**Kick-off: 13 mm keyed drill chuck for the hand-drill range**

We need a keyed drill chuck, supplied with its key, for our 500 to 900 W hand-held electric drills and as a spare part. Volume is 100,000 a year. The cost aim is €4.50 ex works, complete and packed.

**What it fits**
- Spindle: 1/2-20 UNF male thread, 14 mm long, ending at a flat shoulder 19 mm across.
- An M6 left-hand tapped hole, 15 mm deep, in the spindle's end.
- The gearbox housing may stand 3 mm ahead of that shoulder.
- These drills have no spindle lock.

**What it must do**
- Grip straight round shanks from 1.5 to 13 mm.
- Hold a 13 mm steel shank against 6 N·m, about twice the rated torque of a 900 W drill at 3,000 rpm, while the user pushes with 300 N.
- Reach that grip with a user's effort: up to 8 N·m on a key, or 3 N·m from a hand round the chuck.
- Go from fully open to shut in 20 turns or fewer by hand.
- Keep its setting at 3,000 rpm, and stay on the spindle in reverse.
- Run true within 0.3 mm, measured on a pin 50 mm ahead of the grip.

**Limits**
- 48 mm across at most, so the drill can work close to a wall.
- 80 mm long at most from the spindle shoulder, when shut.
- 400 g at most, with the key and any fasteners.

**Where it works**

Workshops, building sites and damp sheds, among steel swarf and brick dust. It must still turn freely by hand after such work. Users will oil it now and then at best.

Processes and suppliers are open. Please come back with a layout, the load cases behind it, and a verdict on each target above.

The designer's answer:

## What the grip has to resist

Six N·m on a 13 mm shank is 6,000 / 6.5 = 920 N at its surface. With the 300 N push, the resultant is √(920² + 300²) = 970 N. Friction alone must hold this, and I take 0.12 for oiled steel throughout.

A hand round the chuck gives 3 N·m and cannot do it, as the sums below show. The key must therefore multiply its torque. With no spindle lock, the key must also react on the chuck itself.

## Three jaws in slanted bores

Jaws that slide forward in slanted bores close on the shank and wedge between it and the nose. A nut round them pushes all three. The angle settles length against grip, here with 5.4 kN of thrust from the nut:

| Jaw angle | Travel, 13.2 to 0.6 mm | Friction at the shank | Result |
|---|---|---|---|
| 10° | 35.7 mm | 1.5 kN | 12 mm more travel takes the length to about 84 mm: too long |
| 15° | 23.5 mm | 1.24 kN | chosen |
| 20° | 17.3 mm | 1.03 kN | only 6% above the 970 N needed |

At 15° the grip is 5.4 / (tan(15° + 6.8°) + 0.12) = 10.3 kN over the three jaws. That holds 10.3 × 0.12 × 6.5 = 8 N·m. Hand tightening alone would hold 3/20 of it, 1.2 N·m.

## Getting 20 N·m onto the nut

The key's pilot turns in a blind hole in the nose, and its 11-tooth pinion drives 30 bevel teeth on the nut. The ratio is 2.73, so 8 N·m becomes 21.8, or about 20 after friction in the mesh. A 35-tooth gear with teeth of the same size would be 49 mm across, over the limit. Thirty teeth need 42.3 mm.

Three key holes sit between the jaws, so one is always within reach.

The nut has a conical thread of 1.5 mm pitch at a mean radius of 13 mm:

- **Thrust:** 20,000 / (13 × 0.139 + 16 × 0.12) = 5.4 kN. The first term is the thread, the second the thrust face.
- **Turns:** 23.5 / 1.5 = 15.7. A 1 mm pitch would take 23.5 turns and miss the target.
- **Self-locking:** the lead angle is atan(1.5 / 82) = 1.05°, far below the 6.8° friction angle.

The thread's loaded flank is square to the jaw, so it pushes straight along the bore. The jaws' teeth are a third of a pitch apart from one jaw to the next, so the tips close level.

## A nut that cannot slide on from either end

The nut's thread is 23 mm across at its front, while the nose is 30 mm and the thrust flange 36 mm.

| Option | For | Against |
|---|---|---|
| One ring, with a separate screwed flange | whole nut | an extra threaded piece must carry 5.4 kN |
| One ring, cracked in two | one press tool; broken faces mate exactly | the break has to be controlled |
| Two pressed halves with tongues | joint faces come from the die | two tools; halves stay paired |

I choose the pressed halves. They enter the body's groove from the sides, and a sleeve pressed over them makes them one ring. The split runs through tooth gaps, so no tooth is cut.

The nut has 0.15 mm of play along the axis. A 28 mm land on the body centres it.

## Keeping the nose slim

Carrying the sleeve's 42.5 mm diameter along the 21.9 mm nose would add about 120 g and break the mass limit. The nose is 30 mm, which also leaves room for the pinion.

The bit bore is 13.5 mm across and 32 mm deep, as far back as the jaws' 19.8 mm gripping lands reach when open. Behind the nose, the groove leaves three posts between the jaw bores, about 135 mm² in all. They carry 5,400 / 135 = 40 MPa.

## Staying on the spindle

Forward drilling tightens the mount. In reverse, a chuck that starts to unscrew tightens a left-hand M6 x 20 screw. Its 10 mm head passes the open jaws and sits flush with the bit bore's floor. It engages the spindle by 9 mm.

## Materials and processes at 100,000 a year

| Piece | Material | Process | What it asks of the shape |
|---|---|---|---|
| Body | alloy steel 42CrMo4 | turned, drilled and reamed in a jig; nose hardened; jaw bores honed | a face square to the slanted drill |
| Jaws, 3 | alloy steel 42CrMo4 | cut from ground rod, threaded as a set, milled, hardened, ground | one round section; a thread run-out |
| Nut halves, 2 | sintered steel | pressed with teeth, then bored and threaded as a pair | teeth open towards the punch |
| Sleeve | structural steel S355 | drawn, pierced, knurled, bored, blackened | one wall thickness, a round corner |
| Key | case-hardening steel 16MnCr5 | cold headed, teeth milled, case-hardened | tooth gaps that run out |
| Key handle | steel C45 | cut from wire, ends chamfered, middle knurled | a wire size |
| Safety screw | bolt steel 23MnB4, class 10.9 | bought | a standard low head |

The cost aim decides two of these. Turning the sleeve from bar would start with 320 g of steel for a piece under 50 g, so it is drawn. Pressing the nut gives all 30 bevel teeth without cutting.

The jaw bores are drilled in solid metal, before the groove and bit bore break into them. The jig holds the body by its mount, which ties the bores to the spindle thread for run-out.

## Sleeve fit

The sleeve's seat is 40.3 mm on a 40.37 mm nut. At the loosest tolerance, 0.034 mm remains. That gives 9.4 MPa over 7.2 mm of length and slips at about 20 N·m, against 3 from a hand. Key torque enters at the gear and bypasses this joint.

## Order of assembly

1. Slide the jaws into their bores from the rear and set them level.
2. Grease the thread and thrust face, then lay in the nut halves from the sides.
3. Check that the tips close level.
4. Press the sleeve on from the rear, up to the gear's shoulder.
5. Run the full travel and measure run-out.
6. Press the handle into the key.
7. Pack the screw loose. It goes in through the open jaws once the chuck is on the spindle.

## Check against the brief

| Target | Verdict |
|---|---|
| Shanks 1.5 to 13 mm | met: 0.6 to 13.2 mm between the lands |
| 6 N·m with 300 N push, 8 N·m on the key | to be tested; 1.24 kN of friction calculated against 0.97 |
| 20 turns | met: 15.7 |
| Holds its setting | to be tested; 1.05° lead angle |
| Stays on in reverse | to be tested; left-hand screw |
| Run-out 0.3 mm | to be tested; jaw bores placed within 0.04 mm of the mount |
| Spindle and housing | met: 16 mm of full thread; sleeve ends 4.5 mm ahead of the shoulder |
| 48 mm across | met: 42.5 mm |
| 80 mm long | met: 72.1 mm |
| 400 g | met: the volumes give about 340 g with key and screw, above the 315 g usual for such a chuck and key |
| Swarf, dust, damp | to be tested; the sleeve shields the thread, but there are no seals |
| €4.50 | not costed; the drawn sleeve and pressed nut serve it, but prices for all pieces, assembly and packing are still needed |

Trade-offs, some still open:

- At the tightest fit the sleeve sees 0.07 / 40.3 × 205,000 = 356 MPa, which is its nominal yield. That leaves no margin, so the nut's seat must come down before release: 40.35 mm would give 254 MPa and still slip only at about 8 N·m.
- Above 6.5 mm the jaw tips are inside the nose, 12 mm deep at 13 mm. A short shank with a shoulder is held by less of the land.
- On a 1.5 mm drill each jaw's back bears on only some 30 mm² of the nose, at an estimated 115 MPa.
- The key's pilot loads the mouth of its hole with an estimated 310 to 380 MPa, which is why the nose is hardened. This needs testing.
- Jaws and nut must be renewed as a set.

Nothing ejects the key, and one left in would be flung out when the drill starts. This need is missed. Before release the key needs a sprung pin that pushes it clear of the hole when let go. The model still lacks this pin.

Three things have to be worked out for it:

- **Stroke:** more than the 5.6 mm that the pilot sits in its hole.
- **Spring:** enough force to lift the 48 g of key and handle against the friction left in the mesh after tightening, yet easy to hold down while turning the key.
- **Bore:** room for pin and spring inside the key, with enough steel left in the 5.9 mm pilot to carry the load from 8 N·m.

design.py (build123d, millimetres) builds the pieces and their assembly, and ends with product, the parts list, where each made piece names the folder of its shop programs. Its other words: bodies: what moves as one, the first standing still; joins: how the copies of a body hold; joints: a tree, each at 0 in the pose drawn; stops: copies that meet at the end of a range; couples: gears, screws, belts and cables; order: each copy with the way it comes from, and how far; show: about six seconds of the product at work; stands: false if it is held, hung or bolted down; mounted: what a wall, door or bench holds; beside: lies by the product; hosted: borne by the machine named in part_of; part_of: the larger machine; yearly: how many are made in a year; spec: the ratings, loads, sizes and flows of such a product; aside: pushed off its place meanwhile; tolerances: datums, sizes and fits that matter, by piece.

FILE: design.py
"""Keyed three-jaw drill chuck, 13 mm, 1/2-20 UNF.

In the chuck's pieces Z runs along the spindle axis, rearward from the nose face.
"""
from math import atan, cos, degrees, pi, radians, tan

from build123d import *


CAPACITY, JAWS = 13, 3
EDGE, LEAD_IN, DRILL_POINT = 0.3, 0.5, 118

# Body
NOSE_D, FACE_D, CONE_Z, NOSE_Z = 30, 22, 4.8, 21.9
BORE_D, BORE_Z = 13.5, 32  # as deep as the open jaws grip
LAND_D = 28  # centres the nut
GROOVE_D, GROOVE_Z, THRUST_Z = 22, 24, 35.5  # the nut runs between the nose's shoulder and the thrust face
FLANGE_D, FLANGE_Z = 36, 38.5
NECK_D, TAIL_D, TAIL_Z, BODY_L = 17.5, 19, 45, 61
MOUNT_D, MOUNT_PITCH = 12.7, 1.27  # 1/2-20 UNF-2B, ASME B1.1
MOUNT_DEPTH, TAP_LEAD, TAP_DRILL_D, TAP_DRILL_DEPTH = 16, 3, 11.5, 21  # full thread, and the tap's lead beyond it
SCREW_HOLE_D, SCREW_SEAT_D, SCREW_SEAT_Z = 6.6, 10.5, 36  # ISO 273 and a counterbore for M6
KEY_HOLE_D, KEY_HOLE_MOUTH, KEY_HOLE_Z, KEY_HOLE_DEPTH = 6, 6.6, 16.5, 5.6

# Jaws
JAW_BORE_D, JAW_PLAY, JAW_ANGLE = 8.4, 0.03, 15
JAW_AXIS_R = 2.3  # where a jaw's axis crosses the nose face
TIP_Z, TIP_D = -10.5, 7  # the tips' flat, inside their chamfer
SHUT_D, GRIP_D, OPEN_D = 0.6, 0.9, CAPACITY + 0.2  # between the lands: shut, as drawn, open
JAW_END_Z, JAW_END_R = 31.6, 13.2  # the last tooth is topped to clear the sleeve
RELIEF_W = 2  # the thread's run-out
FIXTURE_R = 3  # the teeth are cut on a part-open set of jaws, this much further out

# Conical right-hand thread; its loaded flank is square to the jaw, as a buttress
PITCH, PITCH_R, ADDENDUM, DEDENDUM = 1.5, 4.6, 0.35, 0.65  # PITCH_R: the pitch cone at the nose face
THREAD_ANGLE, NUT_GROOVE_W, JAW_GROOVE_W = 2 * JAW_ANGLE, 0.45, 0.6  # at the root; the nut has the thicker teeth

# Gear nut
GEAR_D, COLLAR_D, RIM_Z, SEAM_Z = 42.3, 30.4, 23.4, 27.4
TEETH, GAP_W, ROOT_Z, ROOT_R, FLANK_ANGLE = 30, 3.3, 26.3, 0.6, 20
TIP_RELIEF, RELIEF_ANGLE = 0.25, 35
NUT_FRONT = 27.5  # the thread starts behind a counterbore that takes the open jaws' round backs
SEAT_D, PRESS = 40.3, 0.07  # the sleeve's seat and its interference
END_PLAY, LAND_PLAY, LAND_R = 0.15, 0.1, 0.4
NUT_TURN = 87  # from jaw 1 to the split
TONGUE_SPAN, TONGUE_R, TONGUE_H = 35, 1, 0.5

# Sleeve
SLEEVE_D, SLEEVE_Z, WALL, CORNER_R = 42.5, 56.5, 1.2, 2.6
BANDS, DIAMONDS, ROWS, ROW = (34.6, 47.6), 120, 7, 0.9  # two bands of rolled diamond knurl
KNURL_DEPTH, KNURL_ANGLE, KNURL_TIP = 0.2, 120, 0.1
SEAT_L, TAIL_PLAY = 9, 0.3

# Key; its Z counts from the chuck's axis when it stands in a hole
PILOT_D, PILOT_L, SHOULDER_D = 5.9, KEY_HOLE_DEPTH, 9
TOE_D, TOE_Z, HEEL_D, HEEL_Z, HEEL_W, BACK_Z = 14, 16, 18.6, 21, 1.5, 25
PINION_TEETH, ROOT_ANGLE, TOOTH_TAPER, ROOT_DROP = 11, 18, 4.5, 0.5  # the root lines meet this far under the cone's apex
ROOT_W, FLANK_R = 1, 5
SHANK_D, KEY_END_Z, END_R = 10, 58, 1
HANDLE_HOLE_D, HANDLE_Z = 6, 50
HANDLE_D, HANDLE_L, KNURL_D = 5.9, 80, 6.1

# Safety screw, low head as DIN 7984, M6 x 20 left-hand
SCREW_D, SCREW_L, HEAD_D, HEAD_H, SOCKET_AF, SOCKET_DEPTH = 6, 20, 10, 4, 4, 3

SLOPE, POINT = tan(radians(JAW_ANGLE)), tan(radians(90 - DRILL_POINT / 2))
COLLAR_Z, NUT_REAR = NOSE_Z + END_PLAY / 2, THRUST_Z - END_PLAY / 2
SHUT, OPEN = ((d - GRIP_D) / 2 / SLOPE for d in (SHUT_D, OPEN_D))  # the jaws' travel along Z
STEP_Z = NUT_FRONT - OPEN  # a jaw's round back bears in the nose up to this step, which meets the nut when the jaws are open
NECK_Z = FLANGE_Z + (FLANGE_D - NECK_D) / 2 * SLOPE  # the flange's back is square to the jaw bores
JAW_AXIS = Plane((JAW_AXIS_R, 0, 0), x_dir=(0, 1, 0), z_dir=(SLOPE, 0, 1))
ROOT_LINES = [Rot(0, ROOT_ANGLE, 0) * Pos(-ROOT_DROP, 0, 0) * Rot(side * TOOTH_TAPER, 0, 0) for side in (1, -1)]  # either side of a key's tooth
HALF_LAND = SHUT_D / 2 * tan(radians(180 / JAWS))
BAND_W = (ROWS - 1) * ROW
BASE = (Align.CENTER, Align.CENTER, Align.MIN)


def pitch_r(z):
    return PITCH_R + z * SLOPE


# Turned outlines, as (radius, z)
NOSE = [(FACE_D / 2, 0), (NOSE_D / 2, CONE_Z), (NOSE_D / 2, NOSE_Z - EDGE), (NOSE_D / 2 - EDGE, NOSE_Z)]
GROOVE = [(LAND_D / 2, NOSE_Z), (LAND_D / 2, GROOVE_Z - EDGE), (LAND_D / 2 - EDGE, GROOVE_Z), (GROOVE_D / 2, GROOVE_Z), (GROOVE_D / 2, THRUST_Z), (FLANGE_D / 2, THRUST_Z)]
TAIL = [(FLANGE_D / 2, FLANGE_Z), (NECK_D / 2, NECK_Z), (TAIL_D / 2, TAIL_Z), (TAIL_D / 2, BODY_L - LEAD_IN), (TAIL_D / 2 - LEAD_IN, BODY_L)]
RELIEF_R = pitch_r(STEP_Z) - DEDENDUM
STEP_R = JAW_AXIS_R + STEP_Z * SLOPE + JAW_BORE_D / 2 / cos(radians(JAW_ANGLE)) - LEAD_IN  # a chamfer beyond it spares the bore and clears the nut's corner
STEP = [(RELIEF_R, STEP_Z), (STEP_R, STEP_Z), (STEP_R + 1, STEP_Z - 1)]
CRESTS = [(JAW_END_R, JAW_END_Z), (JAW_END_R, (JAW_END_R - ADDENDUM - PITCH_R) / SLOPE), (pitch_r(STEP_Z + RELIEF_W) + ADDENDUM, STEP_Z + RELIEF_W)]
SEAT = [((SEAT_D + PRESS) / 2, SEAM_Z), ((SEAT_D + PRESS) / 2, NUT_REAR - LEAD_IN), ((SEAT_D + PRESS) / 2 - EDGE, NUT_REAR)]
PINION = [(0, NOSE_D / 2 - PILOT_L), (PILOT_D / 2 - EDGE, NOSE_D / 2 - PILOT_L), (PILOT_D / 2, NOSE_D / 2 - PILOT_L + EDGE), (PILOT_D / 2, NOSE_D / 2 - EDGE),
          (PILOT_D / 2 + EDGE, NOSE_D / 2), (SHOULDER_D / 2, NOSE_D / 2), (TOE_D / 2, TOE_Z), (HEEL_D / 2, HEEL_Z), (HEEL_D / 2, HEEL_Z + HEEL_W)]
SHANK = [(SHANK_D / 2, BACK_Z), (SHANK_D / 2, KEY_END_Z - END_R), (SHANK_D / 2 - END_R, KEY_END_Z), (0, KEY_END_Z)]
HANDLE = [(0, HANDLE_L / 2), (HANDLE_D / 2 - LEAD_IN, HANDLE_L / 2), (HANDLE_D / 2, HANDLE_L / 2 - LEAD_IN), (HANDLE_D / 2, SHANK_D / 2), (KNURL_D / 2, SHANK_D / 2 - LEAD_IN)]


def thread_groove(r, z, width, way, start, span):
    """A stretch of the thread's groove whose root passes (r, z) at angle 0; way: 1 opens outward, -1 inward."""
    rise, depth = PITCH * start / 360, 1.4 * (ADDENDUM + DEDENDUM)
    r, z, flare = r + rise * SLOPE, z + rise, width / 2 + depth * tan(radians(THREAD_ANGLE / 2))
    with BuildPart() as groove:
        with BuildLine():
            Helix(PITCH / cos(radians(JAW_ANGLE)), PITCH * span / 360, r, center=(0, 0, z), cone_angle=JAW_ANGLE)
        with BuildSketch(Plane.XZ):
            Polygon((r, z - width / 2), (r, z + width / 2), (r + way * depth, z + flare), (r + way * depth, z - flare), align=None)
        sweep(is_frenet=True)
    return groove.part.rotate(Axis.Z, start)


def make_body():
    with BuildPart() as body:
        with BuildSketch(Plane.XZ):
            Polygon((0, 0), *NOSE, *GROOVE, *TAIL, (0, BODY_L), align=None)
        revolve(axis=Axis.Z)
        # bit bore, screw hole and mount
        Cylinder(BORE_D / 2, BORE_Z, align=BASE, mode=Mode.SUBTRACT)
        Cylinder(SCREW_SEAT_D / 2, SCREW_SEAT_Z, align=BASE, mode=Mode.SUBTRACT)
        with Locations((0, 0, BODY_L)):
            Hole(SCREW_HOLE_D / 2)
            CounterSinkHole(MOUNT_D / 2, MOUNT_D / 2 + LEAD_IN, MOUNT_DEPTH + TAP_LEAD, 90)
        with Locations(Pos(0, 0, BODY_L) * Rot(180, 0, 0)):
            add(drilled(TAP_DRILL_D, TAP_DRILL_DEPTH), mode=Mode.SUBTRACT)
        # jaw bores, and the key holes between them
        with PolarLocations(0, JAWS), Locations(JAW_AXIS):
            Cylinder(JAW_BORE_D / 2, BODY_L, align=BASE, mode=Mode.SUBTRACT)
        with PolarLocations(NOSE_D / 2, JAWS, start_angle=180 / JAWS), Locations(Pos(0, 0, KEY_HOLE_Z) * Rot(0, -90, 0)):
            add(drilled(KEY_HOLE_D, KEY_HOLE_DEPTH), mode=Mode.SUBTRACT)
            Cone(KEY_HOLE_MOUTH / 2, 0, KEY_HOLE_MOUTH / 2, align=BASE, mode=Mode.SUBTRACT)
    return body.part


def drilled(d, depth):
    """A blind hole along +Z, with the drill's point."""
    with BuildPart() as hole:
        with BuildSketch(Plane.XZ):
            Polygon((0, 0), (d / 2, 0), (d / 2, depth), (0, depth + d / 2 * POINT), align=None)
        revolve(axis=Axis.Z)
    return hole.part


def jaw_grooves(number):
    """Z of the grooves between a jaw's teeth: between the nut's, and a third of a pitch on for each jaw."""
    between = (1 - SLOPE * tan(radians(THREAD_ANGLE / 2))) / 2
    first = NUT_FRONT + PITCH * (between + (number - 1) / JAWS - NUT_TURN / 360)
    return [z for n in range(-20, 8) if STEP_Z + RELIEF_W - PITCH / 4 < (z := first + n * PITCH) < JAW_END_Z + PITCH / 4]


def make_jaw(number):
    fixture, land, out = Pos(-FIXTURE_R, 0, 0), GRIP_D / 2, SLEEVE_D / 2
    grooves = [fixture * thread_groove(FIXTURE_R + pitch_r(z) - DEDENDUM, z, JAW_GROOVE_W, 1, -40, 80) for z in jaw_grooves(number)]
    wide = HALF_LAND + (out - land) * tan(radians(180 / JAWS))
    with BuildPart() as jaw:
        with Locations(JAW_AXIS):
            Cylinder((JAW_BORE_D - JAW_PLAY) / 2, 2 * BODY_L)
        # gripping land between flanks at 120 degrees, and the tip's chamfer
        with BuildSketch(Plane.XY.offset(TIP_Z)):
            Polygon((land, HALF_LAND), (land, -HALF_LAND), (out, -wide), (out, wide), align=None)
        extrude(amount=JAW_END_Z - TIP_Z, mode=Mode.INTERSECT)
        with BuildSketch(Plane.XZ):
            Polygon((TIP_D / 2, TIP_Z), (TIP_D / 2 + 1, TIP_Z), (TIP_D / 2 + 1, TIP_Z + 1), align=None)
        revolve(axis=Axis.Z, mode=Mode.SUBTRACT)
        # step, run-out and teeth
        with BuildSketch(Plane.XZ):
            Polygon(*STEP, (out, STEP_Z), (out, JAW_END_Z), *CRESTS, (RELIEF_R, STEP_Z + RELIEF_W), align=None)
        revolve(axis=Axis.Z.located(fixture), mode=Mode.SUBTRACT)
        add(grooves, mode=Mode.SUBTRACT)
    return jaw.part


def make_jaw_1():
    return make_jaw(1)


def make_jaw_2():
    return make_jaw(2)


def make_jaw_3():
    return make_jaw(3)


def split_side(half):
    """The plan of half 0, at +Y with the tongues, or of half 1 with their grooves."""
    with BuildSketch() as side:
        Rectangle(2 * GEAR_D, GEAR_D, align=(Align.CENTER, Align.MAX if half else Align.MIN))
        with Locations((0, TONGUE_R - TONGUE_H)), GridLocations(TONGUE_SPAN, 0, 2, 1):
            Circle(TONGUE_R, mode=Mode.SUBTRACT if half else Mode.ADD)
        fillet(side.vertices().filter_by_position(Axis.X, -GEAR_D / 2, GEAR_D / 2), TONGUE_H)
    return side.sketch


def gear_half(half, front, seat):
    """Half the gear with a plain conical bore; front: the face of its collar; seat: its outline behind the seam."""
    rim, rear, side = GEAR_D / 2, seat[-1][1], split_side(half)
    root, knee, lean = ROOT_Z - KEY_HOLE_Z, RIM_Z + TIP_RELIEF - KEY_HOLE_Z, tan(radians(FLANK_ANGLE))
    wide = GAP_W / 2 - TIP_RELIEF * lean
    flank = [(wide + tan(radians(RELIEF_ANGLE)) / 2, knee - 0.5), (wide, knee), (wide - (root - knee) * lean, root)]
    with BuildPart() as gap:  # it tapers to the pinion's apex; level at the rim to spare the punch's edge
        for r in (LAND_D / 2, rim - EDGE, rim + 1):
            with BuildSketch(Plane.YZ.offset(r).shift_origin((r, 0, KEY_HOLE_Z))) as section:
                Polygon(*flank, *[(-y, z) for y, z in reversed(flank)], align=None)
                fillet(section.vertices().group_by(Axis.Y)[-1], ROOT_R)
                scale(by=min(r / (rim - EDGE), 1), about=(0, 0, 0))
        loft(ruled=True)
    inner = pitch_r(NUT_FRONT) - ADDENDUM
    with BuildPart() as gear:
        with BuildSketch(Plane.XZ):
            Polygon((inner, COLLAR_Z), (COLLAR_D / 2, COLLAR_Z), (rim - EDGE, RIM_Z), (rim, RIM_Z), (rim, SEAM_Z), *seat, (pitch_r(rear) - ADDENDUM, rear), (inner, NUT_FRONT), align=None)
        revolve(axis=Axis.Z)
        with PolarLocations(0, TEETH):
            add(gap.part, mode=Mode.SUBTRACT)
        # a collar joins the inner ends of the teeth, and bears on the nose's shoulder
        with BuildSketch(Plane.XZ):
            Polygon((inner, front), (NOSE_D / 2, front), (COLLAR_D / 2, COLLAR_Z), (COLLAR_D / 2 + LEAD_IN, ROOT_Z), (inner, ROOT_Z), align=None)
        revolve(axis=Axis.Z)
        extrude(side, amount=BODY_L, mode=Mode.INTERSECT)
    return gear.part


def make_nut_half(half):
    gear = gear_half(half, COLLAR_Z, SEAT)
    starts = [z for n in range(-1, 8) if NUT_FRONT - 0.75 * PITCH < (z := NUT_FRONT + n * PITCH) + half * PITCH / 2 < NUT_REAR + PITCH / 4]
    grooves = [thread_groove(pitch_r(z) + DEDENDUM, z, NUT_GROOVE_W, -1, half * 180 - 5, 190) for z in starts]
    with BuildPart() as nut:
        add(gear)
        with BuildSketch(Plane.XZ) as counterbore:
            Rectangle((LAND_D + LAND_PLAY) / 2, NUT_FRONT, align=Align.MIN)
            fillet(counterbore.vertices().sort_by_distance((LAND_D, NUT_FRONT, 0))[0], LAND_R)
        revolve(axis=Axis.Z, mode=Mode.SUBTRACT)
        add(grooves, mode=Mode.SUBTRACT)
    return nut.part


def make_nut_half_a():
    return make_nut_half(0)


def make_nut_half_b():
    return make_nut_half(1)


def make_sleeve():
    root, aspect = SLEEVE_D / 2 - KNURL_DEPTH, pi * SLEEVE_D / (2 * ROW * DIAMONDS)
    with BuildPart() as diamond:
        for r in (root - 0.01, SLEEVE_D / 2):
            long = ROW - KNURL_TIP / 2 - (r - root) * tan(radians(KNURL_ANGLE / 2))
            with BuildSketch(Plane.YZ.offset(r)):
                Polygon((long * aspect, 0), (0, long), (-long * aspect, 0), (0, -long))
        loft(ruled=True)
    with BuildPart() as column:  # one diamond of each row, staggered; those at a band's edges are halves
        with Locations(*[Rot(0, 0, k % 2 * 180 / DIAMONDS) * Pos(0, 0, k * ROW) for k in range(ROWS)]):
            add(diamond.part)
        Box(2 * SLEEVE_D, SLEEVE_D, BAND_W, align=BASE, mode=Mode.INTERSECT)
    with BuildPart() as sleeve:
        with Locations((0, 0, SEAM_Z)):
            Cylinder(SLEEVE_D / 2, SLEEVE_Z - SEAM_Z, align=BASE)
        fillet(sleeve.edges().sort_by(Axis.Z)[-1], CORNER_R)
        offset(amount=-WALL, openings=sleeve.faces().sort_by(Axis.Z)[0])
        with Locations((0, 0, SEAM_Z)):
            Cylinder(SEAT_D / 2, SEAT_L, align=BASE, mode=Mode.SUBTRACT)
        chamfer(sleeve.edges().group_by(Axis.Z)[0], EDGE)
        with Locations((0, 0, SLEEVE_Z)):
            Hole((TAIL_D + TAIL_PLAY) / 2)
        # knurled bands
        with BuildSketch(Plane.XZ), Locations(*[(root, z) for z in BANDS]):
            Rectangle(WALL, BAND_W, align=Align.MIN)
        revolve(axis=Axis.Z, mode=Mode.SUBTRACT)
        with Locations(*[(0, 0, z) for z in BANDS]), PolarLocations(0, DIAMONDS):
            add(column.part)
    return sleeve.part


def make_key():
    with BuildPart() as flute:
        with BuildSketch(Plane.XY.offset(NOSE_D / 2)):
            Rectangle(FLANK_R - LEAD_IN, ROOT_W + 2 * FLANK_R, align=(Align.MIN, Align.CENTER))
            with GridLocations(0, ROOT_W + 2 * FLANK_R, 1, 2):
                Circle(FLANK_R, mode=Mode.SUBTRACT)
        extrude(amount=HEEL_D)
    with BuildPart() as key:
        with BuildSketch(Plane.XZ):
            Polygon(*PINION, *SHANK, align=None)
        revolve(axis=Axis.Z)
        for line in ROOT_LINES:
            with PolarLocations(0, PINION_TEETH), Locations(line):
                add(flute.part, mode=Mode.SUBTRACT)
        with Locations(Plane.YZ.shift_origin((0, 0, HANDLE_Z))):
            Hole(HANDLE_HOLE_D / 2)
    return key.part


def make_key_handle():
    with BuildPart() as handle:
        with BuildSketch(Plane.XZ):
            Polygon(*HANDLE, *[(r, -z) for r, z in reversed(HANDLE)], align=None)
        revolve(axis=Axis.Z)
    return handle.part


def make_safety_screw():
    with BuildPart() as screw:
        Cylinder(HEAD_D / 2, HEAD_H, align=BASE)
        with Locations((0, 0, -SCREW_L)):
            Cylinder(SCREW_D / 2, SCREW_L, align=BASE)
        ends = screw.edges().filter_by(GeomType.CIRCLE).sort_by(Axis.Z)
        chamfer([ends[0], ends[-1]], LEAD_IN)
        with BuildSketch(Plane.XY.offset(HEAD_H)):
            RegularPolygon(SOCKET_AF / 2, 6, major_radius=False)
        extrude(amount=-SOCKET_DEPTH, mode=Mode.SUBTRACT)
    return screw.part


CHUCK = Pos(0, 0, SLEEVE_D / 2) * Rot(0, 90, 0) * Rot(0, 0, 90)
KEY_LEAN = degrees(atan((HEEL_D - SHANK_D) / 2 / (KEY_END_Z - END_R - HEEL_Z - HEEL_W)))
KEY = Pos(25, -50, 0) * Rot(-90 - KEY_LEAN, 0, 0) * Pos(0, -SHANK_D / 2, END_R - KEY_END_Z)

if __name__ == "__main__":
    assembly = Compound(children=[
        CHUCK * make_body(),  # Body-1
        CHUCK * make_jaw_1(),  # Jaw 1-1
        CHUCK * Rot(0, 0, 120) * make_jaw_2(),  # Jaw 2-1
        CHUCK * Rot(0, 0, 240) * make_jaw_3(),  # Jaw 3-1
        CHUCK * Rot(0, 0, NUT_TURN) * make_nut_half_a(),  # Nut half A-1
        CHUCK * Rot(0, 0, NUT_TURN) * make_nut_half_b(),  # Nut half B-1
        CHUCK * make_sleeve(),  # Sleeve-1
        CHUCK * Pos(0, 0, SCREW_SEAT_Z) * Rot(180, 0, 0) * make_safety_screw(),  # Safety screw-1
        KEY * make_key(),  # Key-1
        KEY * Pos(0, 0, HANDLE_Z) * Rot(0, 90, 0) * make_key_handle(),  # Key handle-1
    ])

BORES = {n: Plane(CHUCK * Rot(0, 0, 360 / JAWS * (n - 1)) * JAW_AXIS.location) for n in (1, 2, 3)}
SPLIT = Plane(CHUCK * Rot(0, 0, NUT_TURN)).y_dir
FEED = PITCH / cos(radians(JAW_ANGLE)) / 360  # along a jaw's bore, for a degree of the sleeve
TURNS = [travel / PITCH * 360 for travel in (SHUT, OPEN)]
STROKE = [turn * FEED for turn in TURNS]
JAW_SKIN = JAW_AXIS.from_local_coords(((JAW_BORE_D - JAW_PLAY) / 2, 0, GROOVE_Z))

product = {
    "name": "Keyed drill chuck 13 mm, 1/2-20 UNF",
    "yearly": 100000,
    "part_of": "electric drill",
    "stands": False,
    "mounted": ["Body-1"],
    "beside": ["Key-1", "Key handle-1"],
    "pieces": {
        "Body": {"folder": "body", "material": "alloy steel 42CrMo4", "finish": "steel"},
        **{f"Jaw {n}": {"folder": f"jaw_{n}", "material": "alloy steel 42CrMo4", "finish": "blackened steel"} for n in BORES},
        "Nut half A": {"folder": "nut_half_a", "material": "sintered steel", "finish": "steel"},
        "Nut half B": {"folder": "nut_half_b", "material": "sintered steel", "finish": "steel"},
        "Sleeve": {"folder": "sleeve", "material": "structural steel S355", "finish": "blackened steel"},  # the cold-forming grade S355MC
        "Key": {"folder": "key", "material": "case-hardening steel 16MnCr5", "finish": "blackened steel"},
        "Key handle": {"folder": "key_handle", "material": "steel C45", "finish": "blackened steel"},
        "Safety screw": {"bought": "low-head socket screw M6 x 20 left-hand, class 10.9", "material": "bolt steel 23MnB4", "finish": "blackened steel", "hosted": True,
                         "threads": [{"male": True, "d": SCREW_D, "pitch": 1, "from": [0, 0, 0], "to": [0, 0, -SCREW_L]}]},
    },
    "bodies": {"body": ["Body-1"], "sleeve": ["Sleeve-1", "Nut half A-1", "Nut half B-1"], **{f"jaw {n}": [f"Jaw {n}-1"] for n in BORES}},
    "joins": [["Nut half A-1", "Sleeve-1", "press"], ["Nut half B-1", "Sleeve-1", "press"], ["Key handle-1", "Key-1", "press"]],
    "joints": [
        {"name": "sleeve", "type": "hinge", "on": "body", "moves": "sleeve", "at": [NUT_FRONT, 0, SLEEVE_D / 2], "axis": [-1, 0, 0], "range": TURNS},
        *[{"name": f"jaw {n}", "type": "slide", "on": "body", "moves": f"jaw {n}", "at": bore.offset(GROOVE_Z / 2).origin, "axis": bore.z_dir, "range": STROKE}
          for n, bore in BORES.items()],
    ],
    "couples": [{"follows": f"jaw {n}", "drive": "sleeve", "ratio": FEED, "between": [f"Jaw {n}-1", f"Nut half {half}-1"]} for n, half in zip(BORES, "BAA")],
    "stops": [{"joint": "jaw 1", "at": STROKE[0], "between": ["Jaw 1-1", "Jaw 2-1"]}, {"joint": "sleeve", "at": TURNS[1], "between": ["Jaw 3-1", "Nut half B-1"]}],
    "order": [
        {"put": ["Body-1"]},
        *[{"put": [f"Jaw {n}-1"], "from": bore.z_dir, "travel": 75} for n, bore in BORES.items()],
        {"put": ["Nut half A-1"], "from": SPLIT, "travel": 25},
        {"put": ["Nut half B-1"], "from": -SPLIT, "travel": 25},
        {"put": ["Sleeve-1"], "from": [1, 0, 0], "travel": 35},
        {"put": ["Safety screw-1"], "from": [-1, 0, 0], "travel": 70,
         "aside": {f"Jaw {n}-1": bore.z_dir * (TURNS[1] // 360 * 360 * FEED) for n, bore in BORES.items()}},
        {"put": ["Key-1"], "from": [0, 0, 1], "travel": 30},
        {"put": ["Key handle-1"], "from": [1, 0, 0], "travel": 50},
    ],
    "spec": {
        "grams": 315, "rpm": 3000,
        "mates": [["Body-1", "1/2-20 UNF"]],
        "work": [{"drive": "sleeve", "by": "hand", "out": "jaw 1", "travel": 22.2, "newtons": 250}],
        # 8 N m on the key is 20 at the nut, after the mesh's friction; it enters at the teeth, not through the sleeve
        "loads": [{"joint": "sleeve", "newton_metres": 20}, {"on": "Jaw 1-1", "newtons": 1700, "way": BORES[1].z_dir}],
    },
    # the jaw bores are placed from the mount's seat and thread, for a run-out of 0.3 at most, 50 from the jaws
    "tolerances": {
        "Body": {"general": "ISO 2768-mK", "datums": [[TAIL_D / 2 - 2, 0, BODY_L], [MOUNT_D / 2, 0, BODY_L - MOUNT_DEPTH / 2]], "features": [
            {"at": [-LAND_D / 2, 0, THRUST_Z], "place": 0.03},
            {"at": [LAND_D / 2 + EDGE, 0, NOSE_Z], "place": 0.03},
            {"at": [LAND_D / 2, 0, NOSE_Z + 1], "size": "h9", "position": 0.04},
            *[{"at": JAW_AXIS.offset(FLANGE_Z).origin.rotate(Axis.Z, n * 360 / JAWS), "d": JAW_BORE_D, "size": "H7", "position": 0.04} for n in range(JAWS)],
            *[{"at": Vector(LAND_D / 2, 0, KEY_HOLE_Z).rotate(Axis.Z, (n + 0.5) * 360 / JAWS), "d": KEY_HOLE_D, "size": "H11", "position": 0.1} for n in range(JAWS)]]},
        **{f"Jaw {n}": {"general": "ISO 2768-fH", "datums": [JAW_SKIN, [pitch_r(STEP_Z), 0, STEP_Z]], "features": [
            {"at": JAW_SKIN, "size": "h6"},
            {"at": [GRIP_D / 2, 0, 0], "place": 0.015}]} for n in BORES},
        **{f"Nut half {half}": {"general": "ISO 2768-fH", "datums": [[0, way * FLANGE_D / 2, NUT_REAR], [0, way * (LAND_D + LAND_PLAY) / 2, GROOVE_Z]], "features": [
            {"at": [0, way * NOSE_D / 2, COLLAR_Z], "place": 0.04},
            {"at": [0, way * (LAND_D + LAND_PLAY) / 2, GROOVE_Z], "size": "H7"},
            {"at": [0, way * (SEAT_D + PRESS) / 2, SEAM_Z + SEAT_L / 2], "size": "h5"}]} for half, way in (("A", 1), ("B", -1))},
        "Sleeve": {"features": [{"at": [SEAT_D / 2, 0, SEAM_Z + SEAT_L / 2], "size": "H7"}]},
        "Key handle": {"features": [{"at": [KNURL_D / 2, 0, 0], "size": [-0.038, 0]}]},
    },
    "show": [{"move": {"sleeve": TURNS[1]}, "seconds": 3}, {"move": {"sleeve": 0}, "seconds": 3}],
}
